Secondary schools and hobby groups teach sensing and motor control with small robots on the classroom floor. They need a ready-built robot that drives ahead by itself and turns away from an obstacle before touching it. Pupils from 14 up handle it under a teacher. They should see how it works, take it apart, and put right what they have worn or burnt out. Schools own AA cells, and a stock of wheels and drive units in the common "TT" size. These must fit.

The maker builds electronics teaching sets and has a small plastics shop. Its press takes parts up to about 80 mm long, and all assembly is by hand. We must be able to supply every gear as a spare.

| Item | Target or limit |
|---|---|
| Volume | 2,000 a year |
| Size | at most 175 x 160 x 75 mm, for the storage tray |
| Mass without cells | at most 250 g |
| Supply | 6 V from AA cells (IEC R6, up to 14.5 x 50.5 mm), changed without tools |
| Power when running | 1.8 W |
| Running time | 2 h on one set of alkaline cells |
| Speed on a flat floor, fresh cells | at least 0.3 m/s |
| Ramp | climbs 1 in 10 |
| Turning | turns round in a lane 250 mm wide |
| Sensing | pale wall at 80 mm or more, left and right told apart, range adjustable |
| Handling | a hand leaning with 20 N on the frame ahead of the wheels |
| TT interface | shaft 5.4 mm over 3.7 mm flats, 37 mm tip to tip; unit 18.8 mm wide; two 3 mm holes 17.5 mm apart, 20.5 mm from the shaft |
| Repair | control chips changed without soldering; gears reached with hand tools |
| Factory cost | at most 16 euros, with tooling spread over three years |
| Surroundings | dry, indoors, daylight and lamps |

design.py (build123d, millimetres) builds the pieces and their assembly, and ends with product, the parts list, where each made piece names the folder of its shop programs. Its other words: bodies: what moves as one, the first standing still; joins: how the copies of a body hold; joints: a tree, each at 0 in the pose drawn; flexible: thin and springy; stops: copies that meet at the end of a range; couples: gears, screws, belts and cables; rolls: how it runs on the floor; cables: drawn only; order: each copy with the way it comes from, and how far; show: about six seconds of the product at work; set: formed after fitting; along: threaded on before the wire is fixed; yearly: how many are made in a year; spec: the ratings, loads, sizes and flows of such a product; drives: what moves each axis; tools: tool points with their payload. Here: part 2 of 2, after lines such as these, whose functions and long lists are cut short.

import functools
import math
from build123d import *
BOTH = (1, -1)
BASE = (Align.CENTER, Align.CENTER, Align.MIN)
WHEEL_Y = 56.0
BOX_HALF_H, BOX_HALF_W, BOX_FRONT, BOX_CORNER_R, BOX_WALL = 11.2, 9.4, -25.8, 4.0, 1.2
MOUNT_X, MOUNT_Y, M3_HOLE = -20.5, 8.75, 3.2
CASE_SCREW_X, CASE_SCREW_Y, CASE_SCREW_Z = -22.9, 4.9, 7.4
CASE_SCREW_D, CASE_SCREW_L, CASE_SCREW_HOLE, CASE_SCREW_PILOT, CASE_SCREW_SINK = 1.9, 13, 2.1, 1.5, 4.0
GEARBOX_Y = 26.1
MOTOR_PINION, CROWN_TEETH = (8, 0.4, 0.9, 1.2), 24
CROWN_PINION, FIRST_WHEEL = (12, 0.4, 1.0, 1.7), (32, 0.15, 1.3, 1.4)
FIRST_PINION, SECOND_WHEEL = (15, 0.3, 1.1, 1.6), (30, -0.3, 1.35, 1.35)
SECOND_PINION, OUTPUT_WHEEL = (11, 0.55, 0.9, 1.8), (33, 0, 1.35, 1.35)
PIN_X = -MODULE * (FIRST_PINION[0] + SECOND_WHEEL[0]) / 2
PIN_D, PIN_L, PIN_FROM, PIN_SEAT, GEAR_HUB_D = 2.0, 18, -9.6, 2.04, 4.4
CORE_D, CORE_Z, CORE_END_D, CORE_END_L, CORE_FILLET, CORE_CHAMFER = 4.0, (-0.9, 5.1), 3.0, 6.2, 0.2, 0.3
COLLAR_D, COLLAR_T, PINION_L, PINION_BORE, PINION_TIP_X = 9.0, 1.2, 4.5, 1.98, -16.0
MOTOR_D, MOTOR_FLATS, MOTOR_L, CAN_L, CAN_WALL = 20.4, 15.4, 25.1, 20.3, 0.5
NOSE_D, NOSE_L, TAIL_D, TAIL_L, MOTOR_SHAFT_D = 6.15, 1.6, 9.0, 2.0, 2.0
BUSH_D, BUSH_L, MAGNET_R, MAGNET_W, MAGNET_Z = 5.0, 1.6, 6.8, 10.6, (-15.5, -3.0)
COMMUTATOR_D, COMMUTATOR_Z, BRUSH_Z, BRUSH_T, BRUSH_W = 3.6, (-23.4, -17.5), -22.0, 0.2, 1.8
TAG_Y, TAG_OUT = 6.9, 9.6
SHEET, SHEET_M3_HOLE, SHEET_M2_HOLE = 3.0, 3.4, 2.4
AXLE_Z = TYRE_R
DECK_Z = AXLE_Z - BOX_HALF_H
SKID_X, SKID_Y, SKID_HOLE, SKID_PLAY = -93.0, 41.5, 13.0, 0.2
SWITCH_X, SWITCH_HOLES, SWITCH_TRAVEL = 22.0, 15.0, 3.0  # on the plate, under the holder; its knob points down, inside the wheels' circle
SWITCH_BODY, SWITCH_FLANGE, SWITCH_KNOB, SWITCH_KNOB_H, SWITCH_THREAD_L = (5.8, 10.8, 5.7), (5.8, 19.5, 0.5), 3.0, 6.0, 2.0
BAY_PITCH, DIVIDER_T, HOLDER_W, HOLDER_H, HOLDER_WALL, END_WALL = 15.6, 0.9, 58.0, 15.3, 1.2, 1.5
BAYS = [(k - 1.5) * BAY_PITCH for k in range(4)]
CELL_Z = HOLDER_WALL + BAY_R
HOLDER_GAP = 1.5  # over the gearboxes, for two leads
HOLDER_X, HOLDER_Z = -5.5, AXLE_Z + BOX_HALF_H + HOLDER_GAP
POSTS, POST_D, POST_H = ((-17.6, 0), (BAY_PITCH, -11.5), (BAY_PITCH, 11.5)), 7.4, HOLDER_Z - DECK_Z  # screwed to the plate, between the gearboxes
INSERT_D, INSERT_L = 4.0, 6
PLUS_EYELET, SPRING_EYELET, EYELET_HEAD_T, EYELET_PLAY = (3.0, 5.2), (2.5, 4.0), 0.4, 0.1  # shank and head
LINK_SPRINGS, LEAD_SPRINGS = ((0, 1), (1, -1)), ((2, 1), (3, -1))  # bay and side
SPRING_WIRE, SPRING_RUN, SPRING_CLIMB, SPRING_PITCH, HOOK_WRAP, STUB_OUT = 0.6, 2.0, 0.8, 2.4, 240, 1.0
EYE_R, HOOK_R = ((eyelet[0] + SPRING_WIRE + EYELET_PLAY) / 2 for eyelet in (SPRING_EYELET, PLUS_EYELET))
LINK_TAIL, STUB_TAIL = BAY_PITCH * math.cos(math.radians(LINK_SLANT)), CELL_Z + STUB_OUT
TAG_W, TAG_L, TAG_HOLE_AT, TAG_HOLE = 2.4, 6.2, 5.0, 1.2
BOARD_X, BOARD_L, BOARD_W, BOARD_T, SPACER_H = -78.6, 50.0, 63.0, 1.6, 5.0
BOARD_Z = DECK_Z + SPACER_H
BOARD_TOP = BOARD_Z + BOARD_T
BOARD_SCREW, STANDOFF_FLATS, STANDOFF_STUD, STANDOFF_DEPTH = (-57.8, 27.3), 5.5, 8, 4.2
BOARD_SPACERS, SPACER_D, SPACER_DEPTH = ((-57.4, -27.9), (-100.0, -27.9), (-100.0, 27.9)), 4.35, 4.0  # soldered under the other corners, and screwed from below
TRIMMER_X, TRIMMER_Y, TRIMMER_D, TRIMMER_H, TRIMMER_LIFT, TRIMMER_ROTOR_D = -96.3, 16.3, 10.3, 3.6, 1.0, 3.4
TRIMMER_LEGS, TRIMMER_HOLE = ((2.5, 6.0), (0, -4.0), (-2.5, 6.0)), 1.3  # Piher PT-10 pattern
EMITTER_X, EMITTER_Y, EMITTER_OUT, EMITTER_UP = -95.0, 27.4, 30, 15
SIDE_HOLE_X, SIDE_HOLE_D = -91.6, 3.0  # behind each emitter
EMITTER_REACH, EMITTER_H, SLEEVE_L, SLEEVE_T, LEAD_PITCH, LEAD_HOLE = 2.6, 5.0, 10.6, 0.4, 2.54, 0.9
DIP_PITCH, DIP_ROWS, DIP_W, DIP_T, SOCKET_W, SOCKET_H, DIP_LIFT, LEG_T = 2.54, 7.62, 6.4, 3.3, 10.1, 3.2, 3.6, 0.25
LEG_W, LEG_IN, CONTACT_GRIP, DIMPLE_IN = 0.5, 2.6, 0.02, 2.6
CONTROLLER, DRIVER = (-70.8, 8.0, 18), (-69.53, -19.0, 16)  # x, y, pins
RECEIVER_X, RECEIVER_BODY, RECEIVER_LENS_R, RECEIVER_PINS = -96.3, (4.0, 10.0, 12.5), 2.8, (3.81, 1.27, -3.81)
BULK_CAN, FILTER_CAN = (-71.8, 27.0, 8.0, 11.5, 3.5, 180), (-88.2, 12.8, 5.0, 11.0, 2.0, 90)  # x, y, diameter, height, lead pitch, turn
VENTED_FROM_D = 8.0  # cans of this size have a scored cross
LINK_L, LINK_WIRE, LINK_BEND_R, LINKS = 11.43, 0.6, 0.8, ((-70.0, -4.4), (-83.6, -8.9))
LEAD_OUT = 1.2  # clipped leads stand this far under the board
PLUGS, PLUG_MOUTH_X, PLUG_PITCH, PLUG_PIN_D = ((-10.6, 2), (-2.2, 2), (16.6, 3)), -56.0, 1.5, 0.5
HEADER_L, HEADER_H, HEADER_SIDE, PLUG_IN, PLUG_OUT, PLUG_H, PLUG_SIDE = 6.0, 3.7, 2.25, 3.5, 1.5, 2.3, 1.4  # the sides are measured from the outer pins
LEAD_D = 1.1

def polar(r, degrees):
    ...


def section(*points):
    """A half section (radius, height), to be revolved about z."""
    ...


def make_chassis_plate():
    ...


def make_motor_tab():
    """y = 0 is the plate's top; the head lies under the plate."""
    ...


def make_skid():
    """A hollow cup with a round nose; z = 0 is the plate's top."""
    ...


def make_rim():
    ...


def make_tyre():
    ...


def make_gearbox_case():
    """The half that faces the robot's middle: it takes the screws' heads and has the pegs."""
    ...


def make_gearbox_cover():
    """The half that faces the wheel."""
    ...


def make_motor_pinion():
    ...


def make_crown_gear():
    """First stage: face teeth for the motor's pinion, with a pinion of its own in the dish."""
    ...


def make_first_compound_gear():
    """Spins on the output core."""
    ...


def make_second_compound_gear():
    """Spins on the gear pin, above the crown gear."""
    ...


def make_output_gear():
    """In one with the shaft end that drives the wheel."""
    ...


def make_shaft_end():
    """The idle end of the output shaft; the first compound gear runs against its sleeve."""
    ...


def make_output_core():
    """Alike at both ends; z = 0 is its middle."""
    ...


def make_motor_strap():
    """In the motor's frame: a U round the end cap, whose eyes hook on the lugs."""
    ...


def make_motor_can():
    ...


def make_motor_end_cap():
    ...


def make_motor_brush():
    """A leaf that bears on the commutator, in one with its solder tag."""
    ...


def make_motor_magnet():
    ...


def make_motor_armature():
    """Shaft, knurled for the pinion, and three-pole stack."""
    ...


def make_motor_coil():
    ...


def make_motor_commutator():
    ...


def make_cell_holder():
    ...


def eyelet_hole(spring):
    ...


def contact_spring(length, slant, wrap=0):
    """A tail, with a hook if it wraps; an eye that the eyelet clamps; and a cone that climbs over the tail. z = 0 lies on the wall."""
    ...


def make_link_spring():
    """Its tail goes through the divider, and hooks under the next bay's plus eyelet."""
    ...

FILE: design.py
def make_lead_spring():
    """Its tail goes down through the floor, where a lead is soldered to it."""
    return contact_spring(STUB_TAIL, 0)


def make_solder_tag():
    with BuildPart() as tag:
        with BuildSketch():
            Circle(PLUS_EYELET[1] / 2)
            with Locations((TAG_L / 2, 0)):
                SlotOverall(TAG_L, TAG_W)
            Circle(eyelet_hole(False) / 2, mode=Mode.SUBTRACT)
            with Locations((TAG_HOLE_AT, 0)):
                Circle(TAG_HOLE / 2, mode=Mode.SUBTRACT)
        extrude(amount=SPRING_WIRE)
    return tag.part


def make_eyelet(d, head_d):
    """As set, through the wall and a wire or tag: z = 0 is the wall's outside."""
    grip, bore = END_WALL + SPRING_WIRE, d / 2 - 0.3
    with BuildPart() as eyelet:
        revolve(section((bore, -0.2), (bore + 0.3, -EYELET_HEAD_T), (d / 2 + 0.5, -EYELET_HEAD_T), (d / 2 + 0.8, 0), (d / 2, 0), (d / 2, grip),
                        (head_d / 2, grip), (head_d / 2 - 0.4, grip + EYELET_HEAD_T), (bore + 0.3, grip + EYELET_HEAD_T), (bore, grip + 0.2)), Axis.Z)
    return eyelet.part


# ---------------------------------------------------------------- board and what stands on it

TRIMMER_PLACES = [Pos(TRIMMER_X, side * TRIMMER_Y, BOARD_TOP) * Rot(0, 0, 90 - 90 * side) for side in (-1, 1)]
TRIMMER_LEG_PLACES = [Pos(x, y) * Rot(0, 0, 180 * (y < 0)) for x, y in TRIMMER_LEGS]
EMITTER_PLACES = [Pos(EMITTER_X, side * EMITTER_Y, BOARD_TOP) * Rot(0, 0, 180 - side * EMITTER_OUT) for side in (-1, 1)]
TRIMMER_PINS = [[(place * Pos(*leg)).position for leg in TRIMMER_LEGS] for place in TRIMMER_PLACES]
EMITTER_PINS = [[(place * Pos(0, way * LEAD_PITCH / 2)).position for way in BOTH] for place in EMITTER_PLACES]
CHIP_PLACES = [Pos(x, y, BOARD_TOP) for x, y, _ in (CONTROLLER, DRIVER)]
CAN_PLACES = [Pos(can[0], can[1], BOARD_TOP) * Rot(0, 0, can[5]) for can in (BULK_CAN, FILTER_CAN)]
PLUG_PLACES = [Pos(PLUG_MOUTH_X, y, BOARD_Z - HEADER_H / 2) for y, _ in PLUGS]
LEAD_END = -BOARD_T - LEAD_OUT
LENS_PLANE = Plane(Pos(EMITTER_REACH, 0, EMITTER_H) * Rot(0, 90 - EMITTER_UP, 0))


def make_circuit_board():
    with BuildPart() as board:
        with BuildSketch():
            with Locations((BOARD_X, 0)):
                Rectangle(BOARD_L, BOARD_W)
            with Locations(BOARD_SCREW):
                Circle(M3_HOLE / 2, mode=Mode.SUBTRACT)
            with Locations(*[(SIDE_HOLE_X, side * EMITTER_Y) for side in BOTH]):
                Circle(SIDE_HOLE_D / 2, mode=Mode.SUBTRACT)
            for pins, d in ((TRIMMER_PINS, TRIMMER_HOLE), (EMITTER_PINS, LEAD_HOLE)):
                with Locations(*[(pin.X, pin.Y) for part in pins for pin in part]):
                    Circle(d / 2, mode=Mode.SUBTRACT)
            for x, y, pins in (CONTROLLER, DRIVER):
                with Locations((x, y)), GridLocations(DIP_PITCH, DIP_ROWS, pins // 2, 2):
                    Circle(0.4, mode=Mode.SUBTRACT)
            for x, y, _, _, pitch, turn in (BULK_CAN, FILTER_CAN):
                with Locations((x, y)), PolarLocations(pitch / 2, 2, turn):
                    Circle(0.4, mode=Mode.SUBTRACT)
            with Locations(*[(RECEIVER_X, y) for y in RECEIVER_PINS], *[(x, y + way * LINK_L / 2) for x, y in LINKS for way in BOTH]):
                Circle(0.4, mode=Mode.SUBTRACT)
        extrude(amount=BOARD_T)
    return board.part


def make_wire_link():
    """It runs along y; z = 0 is the board's top."""
    with BuildPart() as link:
        with BuildLine(Plane.YZ):
            FilletPolyline((-LINK_L / 2, LEAD_END), (-LINK_L / 2, LINK_WIRE), (LINK_L / 2, LINK_WIRE), (LINK_L / 2, LEAD_END), radius=LINK_BEND_R)
        with BuildSketch(Plane.XY.offset(LEAD_END)):
            with Locations((0, -LINK_L / 2)):
                Circle(LINK_WIRE / 2)
        sweep()
    return link.part


@functools.cache
def make_chip_legs(pins):
    """The lead frame of a DIP; the legs' tips stand in the socket."""
    middle = DIP_LIFT + DIP_T / 2
    with BuildPart() as frame:
        with Locations((0, 0, middle)):
            Box((pins // 2 - 1) * DIP_PITCH, 2.0, LEG_T)
            with GridLocations(DIP_PITCH, 1, pins // 2, 1):
                Box(1.4, DIP_ROWS + LEG_T, LEG_T)
        with GridLocations(DIP_PITCH, DIP_ROWS, pins // 2, 2):
            with Locations((0, 0, SOCKET_H)):
                Box(1.4, LEG_T, middle - SOCKET_H, align=BASE)
            with Locations((0, 0, SOCKET_H - LEG_IN)):
                Box(LEG_W, LEG_T, LEG_IN, align=BASE)
    return frame.part


def make_chip(pins, dimples):
    """The notch at pin 1 faces -x; dimples are the ends that have a mould mark."""
    length, top = pins // 2 * DIP_PITCH - 0.4, DIP_LIFT + DIP_T
    with BuildPart() as chip:
        with BuildSketch(Plane.XY.offset(DIP_LIFT + DIP_T / 2)):
            Rectangle(length, DIP_W)
        extrude(amount=DIP_T / 2, both=True, taper=7)
        with Locations((-length / 2, 0, top)):
            Cylinder(0.9, 1.2, mode=Mode.SUBTRACT)
        with Locations(*[(end * (length / 2 - DIMPLE_IN), 0, top) for end in dimples]):
            Cylinder(1.0, 0.4, mode=Mode.SUBTRACT)
        add(make_chip_legs(pins), mode=Mode.SUBTRACT)
    return chip.part


def make_chip_socket(pins):
    """Each contact grips a leg of the chip, and ends in a solder tail."""
    length = pins // 2 * DIP_PITCH
    with BuildPart() as socket:
        Box(length, SOCKET_W, SOCKET_H, align=BASE)
        Box(length - 4, DIP_W - 2, 2 * SOCKET_H, mode=Mode.SUBTRACT)
        with Locations((-length / 2, 0)):
            Cylinder(1.0, 2 * SOCKET_H, mode=Mode.SUBTRACT)
        with GridLocations(DIP_PITCH, DIP_ROWS, pins // 2, 2):
            with Locations((0, 0, SOCKET_H - LEG_IN - 0.2)):
                Box(LEG_W + 0.2, LEG_T - CONTACT_GRIP, SOCKET_H, align=BASE, mode=Mode.SUBTRACT)
            with Locations((0, 0, LEAD_END)):
                Box(0.6, LEG_T, -LEAD_END, align=BASE)
    return socket.part


def plug_section(ways, play=0.0):
    """Across a plug's nose; two ribs along one face are its key."""
    half_w = (ways - 1) * PLUG_PITCH / 2 + PLUG_SIDE
    with BuildSketch(Plane.YZ) as sketch:
        Rectangle(2 * (half_w + play), PLUG_H + 2 * play)
        with Locations(*[(side * (half_w - 0.3), -PLUG_H / 2) for side in BOTH]):
            Rectangle(0.6 + 2 * play, 0.6 + 2 * play)
    return sketch.sketch


def make_plug_socket(ways):
    """Its mouth lies on x = 0 and faces +x; its top is soldered to the board."""
    with BuildPart() as header:
        Box(HEADER_L, (ways - 1) * PLUG_PITCH + 2 * HEADER_SIDE, HEADER_H, align=(Align.MAX, Align.CENTER, Align.CENTER))
        extrude(plug_section(ways, 0.05), PLUG_IN, dir=(-1, 0, 0), mode=Mode.SUBTRACT)
        with Locations(Plane.YZ.offset(-PLUG_IN)), GridLocations(PLUG_PITCH, 1, ways, 1):
            Cylinder(PLUG_PIN_D / 2, PLUG_IN - 0.8, align=BASE)
    return header.part


def make_plug(ways):
    """Placed as its socket is; its contacts grip the pins."""
    with BuildPart() as plug:
        extrude(plug_section(ways), PLUG_IN, dir=(-1, 0, 0))
        Box(PLUG_OUT, (ways - 1) * PLUG_PITCH + 2 * PLUG_SIDE + 0.2, HEADER_H - 0.3, align=(Align.MIN, Align.CENTER, Align.CENTER))
        with Locations(Plane.YZ.offset(-PLUG_IN)), GridLocations(PLUG_PITCH, 1, ways, 1):
            Cylinder((PLUG_PIN_D - CONTACT_GRIP) / 2, PLUG_IN, align=BASE, mode=Mode.SUBTRACT)
    return plug.part


def make_infrared_receiver():
    """Its lens looks along -x."""
    with BuildPart() as receiver:
        Box(*RECEIVER_BODY, align=BASE)
        chamfer(receiver.edges().filter_by(Axis.Z), 0.3)
        with Locations((1 - RECEIVER_BODY[0] / 2, 0, 0.62 * RECEIVER_BODY[2])):
            Sphere(RECEIVER_LENS_R)
        with Locations(*[(0, y, LEAD_END) for y in RECEIVER_PINS]):
            Box(0.4, 0.6, -LEAD_END, align=BASE)
    return receiver.part


@functools.cache
def make_capacitor_can(d, height, pitch):
    with BuildPart() as can:
        r = d / 2 - 0.2
        revolve(section((0, 0.2), (r, 0.2), (r, 1.2), (r - 0.3, 1.8), (r, 2.4), (r, height - 0.2), (0, height - 0.2)), Axis.Z)
        with Locations((0, 0, LEAD_END)), GridLocations(pitch, 1, 2, 1):
            Cylinder(0.3, 0.2 - LEAD_END, align=BASE)
        if d >= VENTED_FROM_D:
            with Locations((0, 0, height - 0.2)), PolarLocations(0, 2, angular_range=180):
                Box(0.7 * d, 0.3, 0.4, mode=Mode.SUBTRACT)
    return can.part


def make_capacitor_sleeve(d, height, pitch):
    with BuildPart() as sleeve:
        r, rim = d / 2, 0.36 * d
        revolve(section((rim, 0), (r - 0.2, 0), (r, 0.2), (r, 1.2), (r - 0.3, 1.8), (r, 2.4), (r, height - 0.2), (r - 0.2, height), (rim, height)), Axis.Z)
        add(make_capacitor_can(d, height, pitch), mode=Mode.SUBTRACT)
    return sleeve.part


def make_trimmer_body():
    with BuildPart() as body:
        with BuildSketch(Plane.XY.offset(TRIMMER_LIFT)):
            Circle(TRIMMER_D / 2)
            Rectangle(TRIMMER_D - 1.3, TRIMMER_D / 2 + 0.1, align=(Align.CENTER, Align.MIN))
        extrude(amount=TRIMMER_H)
        chamfer(body.faces().sort_by(Axis.Z)[-1].edges(), 0.3)
        top = TRIMMER_LIFT + TRIMMER_H
        with Locations((0, 0, top)):
            Cylinder(TRIMMER_ROTOR_D / 2 + 1.2, 0.6)
        with Locations((0, TRIMMER_D / 4 + 0.3, top)):
            Box(1.2, TRIMMER_D / 2 - 1, 0.6)
        with Locations((0, 0, top)), GridLocations(TRIMMER_D - 3, 1, 2, 1):
            Cylinder(0.4, 0.5)
        # Room for the rotor and its wiper disc
        revolve(section((0, 0), (TRIMMER_ROTOR_D / 2 + 0.05, 0), (TRIMMER_ROTOR_D / 2 + 0.05, 2.2), (3.2, 2.2), (3.2, 3.2), (TRIMMER_ROTOR_D / 2 + 0.05, 3.2), (TRIMMER_ROTOR_D / 2 + 0.05, top + 1), (0, top + 1)), Axis.Z, mode=Mode.SUBTRACT)
        with Locations(*TRIMMER_LEG_PLACES):
            add(make_trimmer_leg(), mode=Mode.SUBTRACT)
    return body.part


@functools.cache
def make_trimmer_leg():
    with BuildPart() as leg:
        with BuildSketch(Plane.XZ):
            Polygon((-0.55, LEAD_END), (0.55, LEAD_END), (0.55, 0), (1.0, 0), (1.0, 1.9), (-1.0, 1.9), (-1.0, 0), (-0.55, 0), align=None)
        extrude(amount=0.15, both=True)
        with Locations((0, -0.3, 1.6)):
            Box(2.0, 2.6, 0.3, align=BASE)
        with Locations((0, 0.1, 1.7)):
            Cylinder(0.5, 0.2, align=BASE, mode=Mode.SUBTRACT)
    return leg.part


def make_trimmer_rotor():
    r, top = TRIMMER_ROTOR_D / 2, TRIMMER_LIFT + TRIMMER_H + 0.3
    with BuildPart() as rotor:
        revolve(section((0, TRIMMER_LIFT), (r, TRIMMER_LIFT), (r, 2.2), (3.1, 2.2), (3.1, 3.2), (r, 3.2), (r, top), (0, top)), Axis.Z)
        with BuildSketch(Plane.XY.offset(top)):
            for turn in (30, 120):
                Rectangle(2.4, 0.6, rotation=turn)
        extrude(amount=-1.2, mode=Mode.SUBTRACT)
    return rotor.part


@functools.cache
def make_infrared_led():
    """A 5 mm LED on leads that are bent over; it looks along +x, and a little up."""
    knee = (0, EMITTER_H - EMITTER_REACH * math.tan(math.radians(EMITTER_UP)))
    with BuildPart() as led:
        for way in BOTH:
            with BuildLine(Plane.XZ.offset(way * LEAD_PITCH / 2)):
                FilletPolyline((0, LEAD_END), knee, (EMITTER_REACH, EMITTER_H), radius=2.0)
            with BuildSketch(Plane.XY.offset(LEAD_END)):
                with Locations((0, -way * LEAD_PITCH / 2)):
                    Rectangle(0.55, 0.55)
            sweep()
        with Locations(LENS_PLANE):
            Cylinder(2.9, 1.0, align=BASE)
            Cylinder(2.5, 6.1, align=BASE)
        with Locations(LENS_PLANE.offset(6.1)):
            Sphere(2.5)
    return led.part


def make_emitter_sleeve():
    """Heat-shrink as shrunk: a flat neck on the leads, a bulge at the LED's flange, and an open mouth."""
    flange, barrel = 2.9 + SLEEVE_T, 2.5 + SLEEVE_T
    with BuildPart() as sleeve:
        with BuildSketch():
            Ellipse(1.2, 2.6)
        with BuildSketch(Plane((0.5, 0, 2.9), x_dir=(1, 0, -0.7), z_dir=(0.7, 0, 1))):
            Ellipse(1.7, 2.8)
        with BuildSketch(LENS_PLANE):
            Circle(flange)
        loft()
        with BuildSketch(Plane.XZ):
            with BuildLine():
                Spline((flange, 0), (flange, 0.9), (barrel, 2.8), (barrel, 6.4), (2.2, 9.2), (2.0, SLEEVE_L))
                Polyline((2.0, SLEEVE_L), (2.0 - SLEEVE_T, SLEEVE_L), (2.0 - SLEEVE_T, 6), (0, 6), (0, 0), (flange, 0))
            make_face()
        hood = revolve(axis=Axis.Z, mode=Mode.PRIVATE)
        with Locations(LENS_PLANE):
            add(hood)
        add(make_infrared_led(), mode=Mode.SUBTRACT)
    return sleeve.part


# ---------------------------------------------------------------- bought small parts


def make_switch_body():
    """z = 0 is the top of its flange, which has two tapped collars."""
    with BuildPart() as body:
        for size in (SWITCH_FLANGE, SWITCH_BODY):
            with Locations((0, 0, -size[2])):
                Box(*size, align=BASE)
        with Locations((0, 0, -SWITCH_BODY[2] - 1.5)), GridLocations(1, SWITCH_TRAVEL, 1, 3):
            Box(1.6, 0.5, 3.0)
        with Locations((0, 0, -3.0)):
            Box(4.1, 6.0 + SWITCH_TRAVEL, 2.5, align=BASE, mode=Mode.SUBTRACT)
        Box(SWITCH_KNOB + 0.1, SWITCH_KNOB + SWITCH_TRAVEL + 0.2, 2, mode=Mode.SUBTRACT)
        with Locations((0, 0, -SWITCH_THREAD_L)), GridLocations(1, SWITCH_HOLES, 1, 2):
            Cylinder(1.7, SWITCH_THREAD_L, align=BASE)
            Cylinder(1.0, SWITCH_THREAD_L, align=BASE, mode=Mode.SUBTRACT)
    return body.part


def make_switch_slider():
    with BuildPart() as slider:
        with Locations((0, 0, -3.0)):
            Box(4.0, 6.0, 2.45, align=BASE)
            Box(SWITCH_KNOB, SWITCH_KNOB, 3.0 + SWITCH_KNOB_H, align=BASE)
    return slider.part


def make_pan_screw(d, length, head_d, head_h, point):
    with BuildPart() as screw:
        revolve(section((0, -length), (point[0] / 2, -length), (d / 2, point[1] - length), (d / 2, 0), (head_d / 2, 0), (head_d / 2, 0.45 * head_h), (0.42 * head_d, 0.8 * head_h), (0.28 * head_d, head_h), (0, head_h)), Axis.Z)
        with BuildSketch(Plane.XY.offset(head_h)):
            for turn in (0, 90):
                Rectangle(d, d / 4, rotation=turn)
        extrude(amount=-0.6 * head_h, mode=Mode.SUBTRACT)
    return screw.part


def make_lock_nut(d, flats, height, overall):
    with BuildPart() as nut:
        with BuildSketch():
            RegularPolygon(flats / 2, 6, major_radius=False)
        extrude(amount=height)
        corner, bevel = 0.6 * flats, 0.06 * flats
        revolve(section((d / 2, 0), (flats / 2, 0), (corner, bevel), (corner, height - bevel), (flats / 2, height), (d / 2, height)), Axis.Z, mode=Mode.INTERSECT)
        # The crown round the nylon ring
        revolve(section((d / 2, height), (0.47 * flats, height), (0.47 * flats, overall - 0.4), (0.4 * flats, overall), (d / 2, overall)), Axis.Z)
    return nut.part


def make_dowel(length):
    with BuildPart() as dowel:
        Cylinder(PIN_D / 2, length, align=BASE)
        chamfer(dowel.edges().filter_by(GeomType.CIRCLE), 0.2)
    return dowel.part


def make_ring(d, bore, height):
    with BuildPart() as ring:
        Cylinder(d / 2, height, align=BASE)
        Hole(bore / 2)
    return ring.part


def make_insert():
    with BuildPart() as insert:
        revolve(section((1.5, 0), (INSERT_D / 2, 0), (INSERT_D / 2, -INSERT_L), (1.5, -INSERT_L)), Axis.Z)
    return insert.part


def make_board_spacer():
    """Tapped from z = 0; its closed end is soldered to the board."""
    with BuildPart() as spacer:
        Cylinder(SPACER_D / 2, SPACER_H, align=BASE)
        Cylinder(1.0, SPACER_DEPTH, align=BASE, mode=Mode.SUBTRACT)
    return spacer.part


def make_board_standoff():
    """It stands on z = 0, with its stud down."""
    with BuildPart() as standoff:
        with BuildSketch():
            RegularPolygon(STANDOFF_FLATS / 2, 6, major_radius=False)
        extrude(amount=SPACER_H)
        with Locations((0, 0, -STANDOFF_STUD)):
            Cylinder(1.5, STANDOFF_STUD, align=BASE)
        with Locations((0, 0, SPACER_H - STANDOFF_DEPTH)):
            Cylinder(1.5, STANDOFF_DEPTH, align=BASE, mode=Mode.SUBTRACT)
    return standoff.part


# ---------------------------------------------------------------- assembly

SIDES = {"left": -1, "right": 1}
# Both gearmotors are alike; the right one is turned over about its length. Copy 1 is the left one
GEARBOXES = [Pos(0, side * GEARBOX_Y, AXLE_Z) * Rot(-90 * side, 0, 0) for side in SIDES.values()]
MOTORS = [box * Location(Plane((BOX_FRONT, 0, 0), x_dir=(0, 0, 1), z_dir=(1, 0, 0))) for box in GEARBOXES]
WHEELS = [Pos(0, side * WHEEL_Y, AXLE_Z) * Rot(0, 0, 90 + 90 * side) * Rot(90, 0, 0) for side in SIDES.values()]
OVER = Rot(180, 0, 0)
SWITCH_PLACE = Pos(SWITCH_X, 0, DECK_Z) * Rot(0, 180, 0)
AFT, FORE, DOWN = (1, 0, 0), (-1, 0, 0), (0, 0, -1)


def on_wall(bay, side, tail=AFT, depth=END_WALL):
    """At a contact, that deep from the wall's outside: z points into the bay, x along the tail."""
    return Location(Plane((HOLDER_X + BAYS[bay], side * (HOLDER_W / 2 - depth), HOLDER_Z + CELL_Z), x_dir=tail, z_dir=(0, -side, 0)))


MINUS_ENDS = [*LINK_SPRINGS, *LEAD_SPRINGS]
TAGS = ((3, 1, FORE), (0, -1, DOWN))  # bay, side and the ear's way
PLUS_ENDS = [*[(bay + 1, side) for bay, side in LINK_SPRINGS], *[tag[:2] for tag in TAGS]]

if __name__ == "__main__":
    tab, skid, rim, tyre = make_motor_tab(), make_skid(), make_rim(), make_tyre()
    case, cover, strap, pinion = make_gearbox_case(), make_gearbox_cover(), make_motor_strap(), make_motor_pinion()
    crown, first, second, output, end = make_crown_gear(), make_first_compound_gear(), make_second_compound_gear(), make_output_gear(), make_shaft_end()
    can, cap, magnet, brush = make_motor_can(), make_motor_end_cap(), make_motor_magnet(), make_motor_brush()
    armature, coil, commutator, bush = make_motor_armature(), make_motor_coil(), make_motor_commutator(), make_ring(BUSH_D, MOTOR_SHAFT_D + 0.04, BUSH_L)
    link_spring, lead_spring, solder_tag, plus_eyelet, spring_eyelet = make_link_spring(), make_lead_spring(), make_solder_tag(), make_eyelet(*PLUS_EYELET), make_eyelet(*SPRING_EYELET)
    link, spacer, insert, motor_socket, motor_plug = make_wire_link(), make_board_spacer(), make_insert(), make_plug_socket(PLUGS[0][1]), make_plug(PLUGS[0][1])
    trimmer, rotor, leg, led, sleeve = make_trimmer_body(), make_trimmer_rotor(), make_trimmer_leg(), make_infrared_led(), make_emitter_sleeve()
    pin, core, m3_nut = make_dowel(PIN_L), make_output_core(), make_lock_nut(3, 5.5, 2.4, 4.0)
    motor_screw, case_screw = make_pan_screw(3, 30, 5.6, 2.4, (2.3, 0.36)), make_pan_screw(CASE_SCREW_D, CASE_SCREW_L, 3.6, 1.6, (0.4, 1.5))
    board_screw, holder_screw, m2_screw = make_pan_screw(3, 5, 5.6, 2.4, (2.3, 0.36)), make_pan_screw(3, 8, 5.6, 2.4, (2.3, 0.36)), make_pan_screw(2, 6, 4, 1.6, (1.5, 0.25))
    assembly = Compound(children=[
        Pos(0, 0, DECK_Z - SHEET) * make_chassis_plate(),  # Chassis plate-1
        *[Pos(SKID_X, side * SKID_Y, DECK_Z) * skid for side in SIDES.values()],  # Skid
        *[Pos(MOUNT_X, side * (GEARBOX_Y + way * (BOX_HALF_W + SHEET / 2)) + SHEET / 2, DECK_Z) * Rot(90, 0, 0) * tab for side in SIDES.values() for way in BOTH],  # Motor tab
        *[box * Pos(MOUNT_X, way * side * MOUNT_Y, BOX_HALF_W + SHEET) * motor_screw for box, side in zip(GEARBOXES, SIDES.values()) for way in BOTH],  # Motor screw
        *[box * Pos(MOUNT_X, way * side * MOUNT_Y, -BOX_HALF_W - SHEET) * OVER * m3_nut for box, side in zip(GEARBOXES, SIDES.values()) for way in BOTH],  # Motor nut
        *[box * OVER * case for box in GEARBOXES],  # Gearbox case
        *[box * cover for box in GEARBOXES],  # Gearbox cover
        *[box * OVER * Pos(CASE_SCREW_X, way * CASE_SCREW_Y, CASE_SCREW_Z) * case_screw for box in GEARBOXES for way in BOTH],  # Case screw
        *[box * Pos(PIN_X, 0, PIN_FROM) * pin for box in GEARBOXES],  # Gear pin
        *[box * Pos(0, 0, sum(CORE_Z) / 2) * core for box in GEARBOXES],  # Output core
        *[box * OVER * end for box in GEARBOXES],  # Shaft end
        *[box * Pos(PIN_X, 0) * crown for box in GEARBOXES],  # Crown gear
        *[box * first for box in GEARBOXES],  # First compound gear
        *[box * Pos(PIN_X, 0) * second for box in GEARBOXES],  # Second compound gear
        *[box * output for box in GEARBOXES],  # Output gear
        *[motor * Pos(0, 0, PINION_TIP_X - BOX_FRONT - PINION_L) * pinion for motor in MOTORS],  # Motor pinion
        *[motor * strap for motor in MOTORS],  # Motor strap
        *[motor * can for motor in MOTORS],  # Motor can
        *[motor * cap for motor in MOTORS],  # Motor end cap
        *[motor * Rot(0, 0, turn) * magnet for motor in MOTORS for turn in (0, 180)],  # Motor magnet
        *[motor * Pos(0, 0, z) * bush for motor in MOTORS for z in (-CAN_WALL, -MOTOR_L - 0.5)],  # Motor bush
        *[motor * Pos(0, 0, BRUSH_Z) * Rot(turn, 0, 0) * brush for motor in MOTORS for turn in (0, 180)],  # Motor brush
        *[motor * armature for motor in MOTORS],  # Motor armature
        *[motor * Rot(0, 0, turn) * coil for motor in MOTORS for turn in (0, 120, 240)],  # Motor coil
        *[motor * commutator for motor in MOTORS],  # Motor commutator
        *[wheel * rim for wheel in WHEELS],  # Rim
        *[wheel * tyre for wheel in WHEELS],  # Tyre
        Pos(HOLDER_X, 0, HOLDER_Z) * make_cell_holder(),  # Cell holder-1
        *[Pos(HOLDER_X + x, y, DECK_Z) * OVER * insert for x, y in POSTS],  # Holder insert
        *[Pos(HOLDER_X + x, y, DECK_Z - SHEET) * OVER * holder_screw for x, y in POSTS],  # Holder screw
        *[on_wall(*at) * link_spring for at in LINK_SPRINGS],  # Link spring
        *[on_wall(*at, DOWN) * lead_spring for at in LEAD_SPRINGS],  # Lead spring
        *[on_wall(*at) * solder_tag for at in TAGS],  # Solder tag
        *[on_wall(*at, depth=0) * spring_eyelet for at in MINUS_ENDS],  # Spring eyelet
        *[on_wall(*at, depth=0) * plus_eyelet for at in PLUS_ENDS],  # Plus eyelet
        Pos(0, 0, BOARD_Z) * make_circuit_board(),  # Circuit board-1
        Pos(*BOARD_SCREW, DECK_Z) * make_board_standoff(),  # Board standoff-1
        Pos(*BOARD_SCREW, BOARD_TOP) * board_screw,  # Board screw-1
        Pos(*BOARD_SCREW, DECK_Z - SHEET) * OVER * m3_nut,  # Board nut-1
        *[Pos(*place, DECK_Z) * spacer for place in BOARD_SPACERS],  # Board spacer
        *[Pos(*place, DECK_Z - SHEET) * OVER * m2_screw for place in BOARD_SPACERS],  # Spacer screw
        *[place * motor_socket for place in PLUG_PLACES[:2]],  # Motor socket
        *[place * motor_plug for place in PLUG_PLACES[:2]],  # Motor plug
        PLUG_PLACES[2] * make_plug_socket(PLUGS[2][1]),  # Battery socket-1
        PLUG_PLACES[2] * make_plug(PLUGS[2][1]),  # Battery plug-1
        *[Pos(x, y, BOARD_TOP) * link for x, y in LINKS],  # Wire link
        CHIP_PLACES[0] * make_chip_socket(CONTROLLER[2]),  # Controller socket-1
        CHIP_PLACES[0] * make_chip_legs(CONTROLLER[2]),  # Controller legs-1
        CHIP_PLACES[0] * make_chip(CONTROLLER[2], BOTH),  # Controller chip-1
        CHIP_PLACES[1] * make_chip_socket(DRIVER[2]),  # Driver socket-1
        CHIP_PLACES[1] * make_chip_legs(DRIVER[2]),  # Driver legs-1
        CHIP_PLACES[1] * make_chip(DRIVER[2], [1]),  # Driver chip-1
        Pos(RECEIVER_X, 0, BOARD_TOP) * make_infrared_receiver(),  # Infrared receiver-1
        CAN_PLACES[0] * make_capacitor_can(*BULK_CAN[2:5]),  # Bulk capacitor-1
        CAN_PLACES[0] * make_capacitor_sleeve(*BULK_CAN[2:5]),  # Bulk capacitor sleeve-1
        CAN_PLACES[1] * make_capacitor_can(*FILTER_CAN[2:5]),  # Filter capacitor-1
        CAN_PLACES[1] * make_capacitor_sleeve(*FILTER_CAN[2:5]),  # Filter capacitor sleeve-1
        *[place * trimmer for place in TRIMMER_PLACES],  # Trimmer body
        *[place * rotor for place in TRIMMER_PLACES],  # Trimmer rotor
        *[place * at * leg for place in TRIMMER_PLACES for at in TRIMMER_LEG_PLACES],  # Trimmer leg
        *[place * led for place in EMITTER_PLACES],  # Infrared LED
        *[place * sleeve for place in EMITTER_PLACES],  # Emitter sleeve
        SWITCH_PLACE * make_switch_body(),  # Switch body-1
        SWITCH_PLACE * Pos(0, -SWITCH_TRAVEL / 2) * make_switch_slider(),  # Switch slider-1
        *[Pos(SWITCH_X, way * SWITCH_HOLES / 2, DECK_Z - SHEET) * OVER * m2_screw for way in BOTH],  # Switch screw
    ])


# ---------------------------------------------------------------- product

YELLOW, BLACK, WHITE = "#f2d20c plastic", "#161616 plastic", "#efece2 plastic"
WHITE_LEAD, BLUE_LEAD, RED_LEAD, BLACK_LEAD = "#f4f2ec plastic", "#1f56a8 plastic", "#b3261e plastic", "#111111 plastic"
MOTOR = "130 brushed DC motor 6 V 9600 rpm 0.5 A stall, knurled shaft"
TRIMMER = "PT10 trimmer potentiometer 1k"
EMITTER = "5 mm infrared LED 940 nm in heat-shrink sleeve"
PIC, BRIDGE = "PIC16F628A-I/P microcontroller, programmed by the distributor", "L293D dual H-bridge 0.6 A"
BULK, FILTER = "electrolytic capacitor 220 uF 16 V", "electrolytic capacitor 4.7 uF 50 V"
SWITCH = "flanged slide switch 1 A 12 V DC, M2 holes 15 apart"
X, Y, Z = Vector(1, 0, 0), Vector(0, 1, 0), Vector(0, 0, 1)


def copies(piece, n, each=1):
    """The copies of a piece that belong to the nth of its assemblies."""
    return [f"{piece}-{(n - 1) * each + k + 1}" for k in range(each)]


def put(names, way=None, travel=30):
    names = [names] if isinstance(names, str) else names
    return {"put": names, "from": way, "travel": travel} if way is not None else {"put": names}


def motor_parts(n):
    counts = {"can": 1, "end cap": 1, "magnet": 2, "bush": 2, "brush": 2, "armature": 1, "coil": 3, "commutator": 1}
    return [copy for part, each in counts.items() for copy in copies(f"Motor {part}", n, each)]


def lead(finish, *way):
    """A wire that runs smoothly through the points of its way."""
    points = [Vector(p) for p in way]
    legs = [(b - a).normalized() for a, b in zip(points, points[1:])]
    headings = [(before + after).normalized() for before, after in zip([legs[0], *legs], [*legs, legs[-1]])]
    return {"d": LEAD_D, "finish": finish, "through": [["chassis", at, heading] for at, heading in zip(points, headings)]}


def into_plug(n, pin):
    """The last two points of a lead that ends in the nth plug, that many pitches from its middle."""
    return [(PLUG_PLACES[n] * Pos(PLUG_OUT + back, pin * PLUG_PITCH)).position for back in (1.5, 0)]


def tag(side, up):
    return (BOX_FRONT + BRUSH_Z, side * (GEARBOX_Y + TAG_OUT), AXLE_Z + up * TAG_Y)


def ear(n):
    """Where a lead is soldered to a tag in the holder."""
    return (on_wall(*TAGS[n]) * Pos(TAG_HOLE_AT, 0, SPRING_WIRE + LEAD_D / 2)).position


def stub(n):
    """Where a lead is soldered to a spring's tail, under the holder's floor."""
    return (on_wall(*LEAD_SPRINGS[n], DOWN) * Pos(CELL_Z + HOLDER_GAP / 2, EYE_R, SPRING_WIRE / 2)).position


def terminal(k):
    return (SWITCH_X - 0.8, k * SWITCH_TRAVEL, DECK_Z + SWITCH_BODY[2] + 2.0)


bodies, joints, couples, joins, drives, stops, groups = {"chassis": ["Chassis plate-1"]}, [], [], [], [], [], []

for n, (name, side) in enumerate(SIDES.items(), 1):
    out, axle, pin_axis = Y * side, [0, side * GEARBOX_Y, AXLE_Z], [PIN_X, side * GEARBOX_Y, AXLE_Z]
    wheel, trim = f"{name} wheel", f"{name} trimmer"
    bodies[wheel] = [f"{piece}-{n}" for piece in ("Rim", "Tyre", "Output gear", "Output core", "Shaft end")]
    joints.append({"name": wheel, "type": "hinge", "on": "chassis", "moves": wheel, "at": axle, "axis": -Y})
    # From the wheel back to the motor: the body, its copies, its axis, and its turns for each of the stage after it
    stages = [("second gear", [f"Second compound gear-{n}"], pin_axis, -Y, -OUTPUT_WHEEL[0] / SECOND_PINION[0]),
              ("first gear", [f"First compound gear-{n}"], axle, -Y, -SECOND_WHEEL[0] / FIRST_PINION[0]),
              ("crown gear", [f"Crown gear-{n}"], pin_axis, -Y, -FIRST_WHEEL[0] / CROWN_PINION[0]),
              ("rotor", [f"Motor pinion-{n}", f"Motor armature-{n}", f"Motor commutator-{n}", *copies("Motor coil", n, 3)], [BOX_FRONT, side * GEARBOX_Y, AXLE_Z], X, side * CROWN_TEETH / MOTOR_PINION[0])]
    after, mate = wheel, f"Output gear-{n}"
    for stage, members, at, axis, ratio in stages:
        body = f"{name} {stage}"
        bodies[body] = members
        joints.append({"name": body, "type": "hinge", "on": "chassis", "moves": body, "at": at, "axis": axis})
        couples.append({"follows": body, "drive": after, "ratio": ratio, "between": [members[0], mate]})
        after, mate = body, members[0]
    # Fresh cells leave 3.5 V on the 12 ohm motor behind the bridge: 0.29 A and 1.2 mN m at stall, through 48 to 1 at 70 %; 120 rpm unloaded
    drives.append({"joint": wheel, "by": [f"Motor can-{n}", f"Motor armature-{n}"], "rated": 0.015, "peak": 0.04, "speed": 720, "brake": False})
    bodies[trim] = [f"Trimmer rotor-{n}"]
    joints.append({"name": trim, "type": "hinge", "on": "chassis", "moves": trim, "at": [TRIMMER_X, side * TRIMMER_Y, BOARD_TOP], "axis": Z, "range": [-120, 120], "holds_by": [f"Trimmer rotor-{n}", f"Trimmer body-{n}"]})
    joins += [[f"Tyre-{n}", f"Rim-{n}", "press"],  # it is stretched over the band and grips with its beads
              [f"Rim-{n}", f"Output gear-{n}", "press"], [f"Output gear-{n}", f"Output core-{n}", "press"], [f"Shaft end-{n}", f"Output core-{n}", "press"],
              [f"Motor pinion-{n}", f"Motor armature-{n}", "press"],
              [f"Motor strap-{n}", f"Gearbox case-{n}", "snap"], [f"Motor strap-{n}", f"Gearbox cover-{n}", "snap"], [f"Skid-{n}", "Chassis plate-1", "glue"],
              [f"Infrared LED-{n}", "Circuit board-1", "solder"], [f"Motor socket-{n}", "Circuit board-1", "solder"], [f"Motor plug-{n}", f"Motor socket-{n}", "press"],
              *[[leg, "Circuit board-1", "solder"] for leg in copies("Trimmer leg", n, 3)]]
    groups += [{"group": f"{name} shaft", "steps": [put(f"Shaft end-{n}"), put(f"Output core-{n}", out, 20)]},
               {"group": f"{name} motor", "steps": [put(motor_parts(n)), put(f"Motor pinion-{n}", X, 8)]},
               {"group": f"{name} gearmotor", "steps": [
                   put(f"Gearbox case-{n}"), put(f"Gear pin-{n}", out, 15), put(f"@{name} shaft", out),
                   *[put(f"{piece}-{n}", out, 25) for piece in ("Crown gear", "First compound gear", "Second compound gear", "Output gear", "Gearbox cover")],
                   put(copies("Case screw", n, 2), -out, 18), put(f"@{name} motor", -X, 25), put(f"Motor strap-{n}", -X)]},
               {"group": wheel, "steps": [put(f"Rim-{n}"), put(f"Tyre-{n}", out)]}]

bodies["switch"] = ["Switch slider-1"]
joints.append({"name": "switch", "type": "slide", "on": "chassis", "moves": "switch", "at": [SWITCH_X, 0, DECK_Z], "axis": Y, "range": [0, SWITCH_TRAVEL], "holds_by": ["Switch slider-1", "Switch body-1"]})
stops += [{"joint": "switch", "at": at, "between": ["Switch slider-1", "Switch body-1"]} for at in (0, SWITCH_TRAVEL)]
joins += [[part, "Circuit board-1", "solder"] for part in ("Wire link-1", "Wire link-2", "Controller socket-1", "Driver socket-1", "Infrared receiver-1", "Bulk capacitor-1", "Filter capacitor-1",
                                                           "Battery socket-1", *copies("Board spacer", 1, len(BOARD_SPACERS)))]
joins += [["Battery plug-1", "Battery socket-1", "press"], *[[f"{chip} legs-1", f"{chip} socket-1", "press"] for chip in ("Controller", "Driver")]]
joins += [[insert, "Cell holder-1", "press"] for insert in copies("Holder insert", 1, len(POSTS))]
# Each eyelet clinches a spring's eye, a link's hook or a tag against the wall
clinched = {"Spring eyelet": (MINUS_ENDS, ["Link spring-1", "Link spring-2", "Lead spring-1", "Lead spring-2"]), "Plus eyelet": (PLUS_ENDS, ["Link spring-1", "Link spring-2", "Solder tag-1", "Solder tag-2"])}
eyelets = [(f"{eyelet}-{n}", side, held) for eyelet, (ends, parts) in clinched.items() for n, ((_, side), held) in enumerate(zip(ends, parts), 1)]
joins += [[eyelet, other, "stake"] for eyelet, _, held in eyelets for other in ("Cell holder-1", held)]
# A link's hook goes through the divider's window first, and the spring is then swung against the wall
SWING, SWING_ABOUT = 50, Pos(13.5, 0, 9.3)
swung = [{"put": [f"Link spring-{n}"], "turn": {"at": (on_wall(bay, side) * SWING_ABOUT).position, "axis": Z * side, "angle": SWING}, "path": [Vector(polar(-3.5, side * SWING)), Z * 18]}
         for n, (bay, side) in enumerate(LINK_SPRINGS, 1)]
groups += [{"group": "holder", "steps": [put("Cell holder-1"), put(copies("Holder insert", 1, len(POSTS)), -Z, 8), *swung, put(copies("Lead spring", 1, 2), Z, 18),
                                         *[put(f"Solder tag-{n}", Y * -side, 10) for n, (_, side, _) in enumerate(TAGS, 1)],
                                         *[put([eyelet for eyelet, wall, _ in eyelets if wall == side], Y * -side, 14) for side in BOTH]]},
           {"group": "board", "steps": [put("Circuit board-1"), put(["Motor socket-1", "Motor socket-2", "Battery socket-1", *copies("Board spacer", 1, len(BOARD_SPACERS))], -Z, 8),
                                        put(["Wire link-1", "Wire link-2", "Controller socket-1", "Driver socket-1"], Z, 10),
                                        *[put([f"{can} capacitor-1", f"{can} capacitor sleeve-1"], Z, 10) for can in ("Bulk", "Filter")], put("Infrared receiver-1", Z, 10),
                                        *[put([f"Trimmer body-{n}", f"Trimmer rotor-{n}", *copies("Trimmer leg", n, 3)], Z, 10) for n in (1, 2)],
                                        *[put([f"Infrared LED-{n}", f"Emitter sleeve-{n}"], Z, 10) for n in (1, 2)],
                                        *[put([f"{chip} legs-1", f"{chip} chip-1"], Z, 10) for chip in ("Controller", "Driver")]]}]

product = {
    "name": "Two-wheeled obstacle-avoiding robot",
    "yearly": 2000,
    "pieces": {
        "Chassis plate": {"folder": "chassis_plate", "material": "acrylic", "finish": "#0c0b0b plastic"},
        "Motor tab": {"folder": "motor_tab", "material": "acrylic", "finish": "#0c0b0b plastic"},
        "Skid": {"folder": "skid", "material": "PA6", "finish": "#c9c2be plastic"},
        "Rim": {"folder": "rim", "material": "ABS", "finish": YELLOW},
        "Tyre": {"folder": "tyre", "material": "rubber NR", "finish": "black rubber"},
        "Gearbox case": {"folder": "gearbox_case", "material": "ABS", "finish": YELLOW},
        "Gearbox cover": {"folder": "gearbox_cover", "material": "ABS", "finish": YELLOW},
        "Motor pinion": {"folder": "motor_pinion", "material": "acetal (POM)", "finish": WHITE},
        "Crown gear": {"folder": "crown_gear", "material": "acetal (POM)", "finish": WHITE},
        "First compound gear": {"folder": "first_compound_gear", "material": "acetal (POM)", "finish": WHITE},
        "Second compound gear": {"folder": "second_compound_gear", "material": "acetal (POM)", "finish": WHITE},
        "Output gear": {"folder": "output_gear", "material": "acetal (POM)", "finish": WHITE},
        "Shaft end": {"folder": "shaft_end", "material": "acetal (POM)", "finish": WHITE},
        "Output core": {"folder": "output_core", "material": "free-cutting steel 11SMnPb30", "finish": "steel"},
        "Motor strap": {"folder": "motor_strap", "material": "PP", "finish": "clear", "flexible": True},
        "Cell holder": {"folder": "cell_holder", "material": "ABS", "finish": BLACK},
        "Link spring": {"folder": "link_spring", "material": "spring steel", "finish": "nickel", "flexible": True},
        "Lead spring": {"folder": "lead_spring", "material": "spring steel", "finish": "nickel", "flexible": True},
        "Circuit board": {"folder": "circuit_board", "material": "FR4", "finish": "#a89a3c plastic"},
        "Wire link": {"folder": "wire_link", "material": "copper", "finish": "tin"},
        "Motor can": {"bought": MOTOR, "material": "steel", "finish": "zinc steel", "grams": 5.7},
        "Motor end cap": {"bought": MOTOR, "material": "PA6", "finish": BLACK, "grams": 0.8},
        "Motor magnet": {"bought": MOTOR, "material": "ferrite", "finish": "dark grey paint", "grams": 2.0},
        "Motor bush": {"bought": MOTOR, "material": "sintered bronze", "finish": "bronze", "grams": 0.2},
        "Motor brush": {"bought": MOTOR, "material": "phosphor bronze", "finish": "copper", "grams": 0.05},
        "Motor armature": {"bought": MOTOR, "material": "steel", "finish": "steel", "grams": 4.6},
        "Motor coil": {"bought": MOTOR, "material": "copper", "finish": "copper", "grams": 0.6},
        "Motor commutator": {"bought": MOTOR, "material": "copper", "finish": "copper", "grams": 0.2},
        "Controller socket": {"bought": "DIP-18 socket, dual-wipe contacts", "finish": BLACK, "grams": 0.9},
        "Controller legs": {"bought": PIC, "material": "copper", "finish": "tin", "grams": 0.35},
        "Controller chip": {"bought": PIC, "material": "epoxy", "finish": "#2a2a2a plastic", "grams": 0.9},
        "Driver socket": {"bought": "DIP-16 socket, dual-wipe contacts", "finish": BLACK, "grams": 0.8},
        "Driver legs": {"bought": BRIDGE, "material": "copper", "finish": "tin", "grams": 0.3},
        "Driver chip": {"bought": BRIDGE, "material": "epoxy", "finish": "#2a2a2a plastic", "grams": 0.8},
        "Infrared receiver": {"bought": "TSOP31238 infrared receiver 38 kHz, 2.5 to 5.5 V", "finish": "#0c0b0b plastic", "grams": 0.7},
        "Bulk capacitor": {"bought": BULK, "finish": "aluminium", "grams": 0.9},
        "Bulk capacitor sleeve": {"bought": BULK, "material": "PET", "finish": BLACK, "grams": 0.1},
        "Filter capacitor": {"bought": FILTER, "finish": "aluminium", "grams": 0.35},
        "Filter capacitor sleeve": {"bought": FILTER, "material": "PET", "finish": "#2f4fa8 plastic", "grams": 0.05},
        "Trimmer body": {"bought": TRIMMER, "material": "PA6", "finish": BLACK, "grams": 0.4},
        "Trimmer rotor": {"bought": TRIMMER, "material": "PA6", "finish": WHITE, "grams": 0.1},
        "Trimmer leg": {"bought": TRIMMER, "material": "brass", "finish": "zinc steel", "grams": 0.03},
        "Infrared LED": {"bought": EMITTER, "material": "epoxy", "finish": "clear", "grams": 0.3},
        "Emitter sleeve": {"bought": EMITTER, "material": "polyolefin", "finish": "black rubber", "grams": 0.2},
        "Switch body": {"bought": SWITCH, "material": "steel", "finish": "zinc steel", "grams": 1.0,
                        "threads": [{"male": False, "d": 2, "pitch": 0.4, "from": [0, way * SWITCH_HOLES / 2, 0], "to": [0, way * SWITCH_HOLES / 2, -SWITCH_THREAD_L]} for way in BOTH]},
        "Switch slider": {"bought": SWITCH, "material": "acetal (POM)", "finish": BLACK, "grams": 0.15},
        "Motor socket": {"bought": "JST S2B-ZR-SM4A-TF socket, 2 ways, 1 A", "finish": WHITE, "grams": 0.15},
        "Motor plug": {"bought": "JST ZHR-2 plug with crimp contacts, 1 A", "finish": WHITE, "grams": 0.07},
        "Battery socket": {"bought": "JST S3B-ZR-SM4A-TF socket, 3 ways, 1 A", "finish": WHITE, "grams": 0.2},
        "Battery plug": {"bought": "JST ZHR-3 plug with crimp contacts, 1 A", "finish": WHITE, "grams": 0.09},
        "Plus eyelet": {"bought": "brass eyelet 3 x 3.5, head 5.2", "material": "brass C260", "finish": "brass", "grams": 0.12, "set": True},
        "Spring eyelet": {"bought": "DIN 7340 tubular rivet 2.5 x 3.5", "material": "brass C260", "finish": "brass", "grams": 0.08, "set": True},
        "Solder tag": {"bought": "solder tag 3.1 x 9 x 0.6, tinned brass", "material": "brass C260", "finish": "tin", "grams": 0.1},
        "Holder insert": {"bought": f"INSERT M3x{INSERT_L}"},
        "Holder screw": {"bought": "ISO7045 M3x8"},
        "Board spacer": {"bought": "surface-mount spacer M2 x 5, closed end, tinned steel", "material": "steel", "finish": "tin", "grams": 0.5,
                         "threads": [{"male": False, "d": 2, "pitch": 0.4, "from": [0, 0, 0], "to": [0, 0, SPACER_DEPTH]}]},
        "Spacer screw": {"bought": "ISO7045 M2x6"},
        "Board standoff": {"bought": "hexagon standoff M3 x 5, stud 8", "material": "brass C360", "finish": "nickel", "grams": 1.2,
                           "threads": [{"male": False, "d": 3, "pitch": 0.5, "from": [0, 0, SPACER_H], "to": [0, 0, SPACER_H - STANDOFF_DEPTH]},
                                       {"male": True, "d": 3, "pitch": 0.5, "from": [0, 0, 0], "to": [0, 0, -STANDOFF_STUD]}]},
        "Gear pin": {"bought": f"ISO2338 2x{PIN_L}"},
        "Case screw": {"bought": f"TAPPING {CASE_SCREW_D}x{CASE_SCREW_L}"},
        "Motor screw": {"bought": "ISO7045 M3x30"},
        "Motor nut": {"bought": "ISO10511 M3"},
        "Board screw": {"bought": "ISO7045 M3x5"},
        "Board nut": {"bought": "ISO10511 M3"},
        "Switch screw": {"bought": "ISO7045 M2x6"},
    },
    "bodies": bodies,
    "joins": joins,
    "joints": joints,
    "stops": stops,
    "couples": couples,
    "drives": drives,
    "tools": [{"on": "Cell holder-1", "at": [HOLDER_X, 0, HOLDER_Z + CELL_Z], "payload_kg": 0.092}],  # its only load: four AA cells
    "rolls": {"along": -X, "wheels": [["left wheel", "Tyre-1"], ["right wheel", "Tyre-2"]]},
    # 6 V rail: four AA cells (the user's; the holder is empty), 0.3 A running and 0.65 A with both motors stalled. Two link springs and a lead put the bays in series.
    #   The red lead goes through the slide switch, which stops the robot, to the board's 0.5 A resettable fuse; the black lead is the return. Both end in the 3-way plug.
    #   This rail feeds the L293D, its logic too.
    # 5 V rail: a regulator on the board, 150 mA, for the controller, the receiver, both emitters and both lamps; controller and receiver work down to 3 V.
    # Each motor hangs on one bridge of the L293D (0.6 A, with thermal shutdown) by a blue and a white lead of 0.14 mm2, and a 2-way plug (1 A). There is no brake, encoder or fan.
    # Leads are soldered to motors, holder and switch on the bench, and are plugged in when the board is down.
    "cables": [
        lead(WHITE_LEAD, tag(-1, 1), (-50.9, -36.9, 37.9), (-53.1, -36.3, 33), (-52.6, -32.5, 27), (-53, -25.8, 24.5), (-50.4, -20.5, 24.3), (-47.4, -16.4, 25.4), (-47.7, -13.8, 25.7),
             (-49.5, -11.9, 25.5), *into_plug(0, -0.5)),
        lead(BLUE_LEAD, tag(-1, -1), (-51.3, -38.5, 25.5), (-57.1, -39.2, 24.5), (-59.4, -36.2, 23.4), (-58.2, -32.2, 22.6), (-53.7, -29, 22.7), (-51, -22, 22.7), (-46.1, -17.3, 24.9),
             (-45.3, -13.1, 26.9), (-46.8, -10.4, 26.8), (-49.8, -9.2, 25.6), *into_plug(0, 0.5)),
        lead(BLUE_LEAD, tag(1, 1), (-51.8, 35.6, 39), (-54.8, 32.8, 37.8), (-54.5, 25.9, 35.5), (-52.5, 17.9, 31.6), (-51, 11, 27.8), (-47.5, 3, 25.8), (-49.9, -0.5, 25.1), *into_plug(1, 0.5)),
        lead(WHITE_LEAD, tag(1, -1), (-51.8, 40.1, 26.1), (-55.9, 39.7, 25.5), (-57.8, 35.9, 24.7), (-54.5, 30, 24.3), (-52.2, 24.1, 25.2), (-52, 18, 26.3), (-50.4, 12.5, 26.8), (-48.7, 6.2, 24.5),
             (-47.9, 0.7, 24.2), (-50, -2.1, 24.7), *into_plug(1, -0.5)),
        lead(RED_LEAD, ear(0), (10.2, 26.9, 52), (9.2, 28.5, 50.3), (10.1, 32, 47.7), (14.5, 32.1, 42.8), (18.7, 22.1, 38.9), (17.5, 12, 35), (17.5, 5.7, 31.4), terminal(1)),
        lead(RED_LEAD, terminal(0), (17, -1.5, 28.4), (9, -4.6, 24.5), (-4.1, -6.4, 22.7), (-22, -6.8, 22.6), (-29, -10, 22.6), (-33.5, -17, 22.5), (-40, -18.4, 22.6), (-44.2, -14, 23.9),
             (-44, -6, 25.6), (-46.6, 2, 27.6), (-48, 7.9, 27.5), (-46.6, 13.6, 25), (-48.5, 16.9, 24.5), *into_plug(2, 1)),
        lead(BLACK_LEAD, stub(0), (8, 27.2, 45), (12.5, 26.4, 44.3), (16, 22.5, 39.5), (16, 15, 30), (16, 6.5, 24), (12, -0.5, 22.7), (2, -4.4, 22.5), (-22, -5.4, 22.5), (-30, -9, 22.5),
             (-34.5, -16, 22.5), (-39.5, -16.8, 22.5), (-42.7, -13.5, 22.8), (-44.4, -5, 23), (-46.2, 4, 23), (-46.9, 10.6, 23.2), (-49.5, 14.3, 24.3), *into_plug(2, -1)),
        lead(RED_LEAD, stub(1), (8, -27.2, 45), (-19.7, -26.4, 45), (-25.5, -26.3, 45.1), (-27.4, -26.2, 46.3), ear(1)),
    ],
    "order": [
        *groups,
        put("Chassis plate-1"),
        put(["Skid-1", "Skid-2"], -Z, 10),
        put("Board standoff-1", Z, 10), put("Board nut-1", -Z, 8),
        put(copies("Motor tab", 1, 4), -Z),
        put(["@left gearmotor"], Z), put(["@right gearmotor"], Z),
        *[step for way in (2, 1) for n, side in enumerate(SIDES.values()) for step in (put(f"Motor screw-{2 * n + 3 - way}", Y * side, 32), put(f"Motor nut-{2 * n + 3 - way}", Y * -side, 5.5))],
        put(["Switch body-1", "Switch slider-1"], Z, 12), put(copies("Switch screw", 1, 2), -Z, 10),
        put("@holder", Z, 26), put(copies("Holder screw", 1, len(POSTS)), -Z, 10),
        put("@board", Z), put("Board screw-1", Z, 10), put(copies("Spacer screw", 1, len(BOARD_SPACERS)), -Z, 10),
        {"put": ["Battery plug-1"], "path": [X * (PLUG_IN + 0.1), Y * -8, X * 4, Z * 40]}, {"put": ["Motor plug-1", "Motor plug-2"], "path": [X * (PLUG_IN + 4), Z * 40]},
        put("@left wheel", -Y, 15), put("@right wheel", Y, 15),
    ],
    "show": [
        {"move": {"switch": SWITCH_TRAVEL}, "seconds": 0.4},
        {"light": True, "seconds": 0.2},
        {"move": {"left trimmer": 60, "right trimmer": -60}, "seconds": 0.6},
        {"move": {"roll": 200}, "seconds": 1.6},
        {"move": {"roll": 200}, "seconds": 0.2},
        {"move": {"roll": 60}, "seconds": 1.3},
        {"move": {"roll": 60}, "seconds": 0.2},
        {"move": {"roll": 240}, "seconds": 1.5},
    ],
    # 210 g is an estimate, without the user's cells; running, it takes 0.12 A a motor and 0.06 A for the rest
    "spec": {"size": [155, 142, 66], "grams": 210, "volts": 6, "watts": 1.8},
}
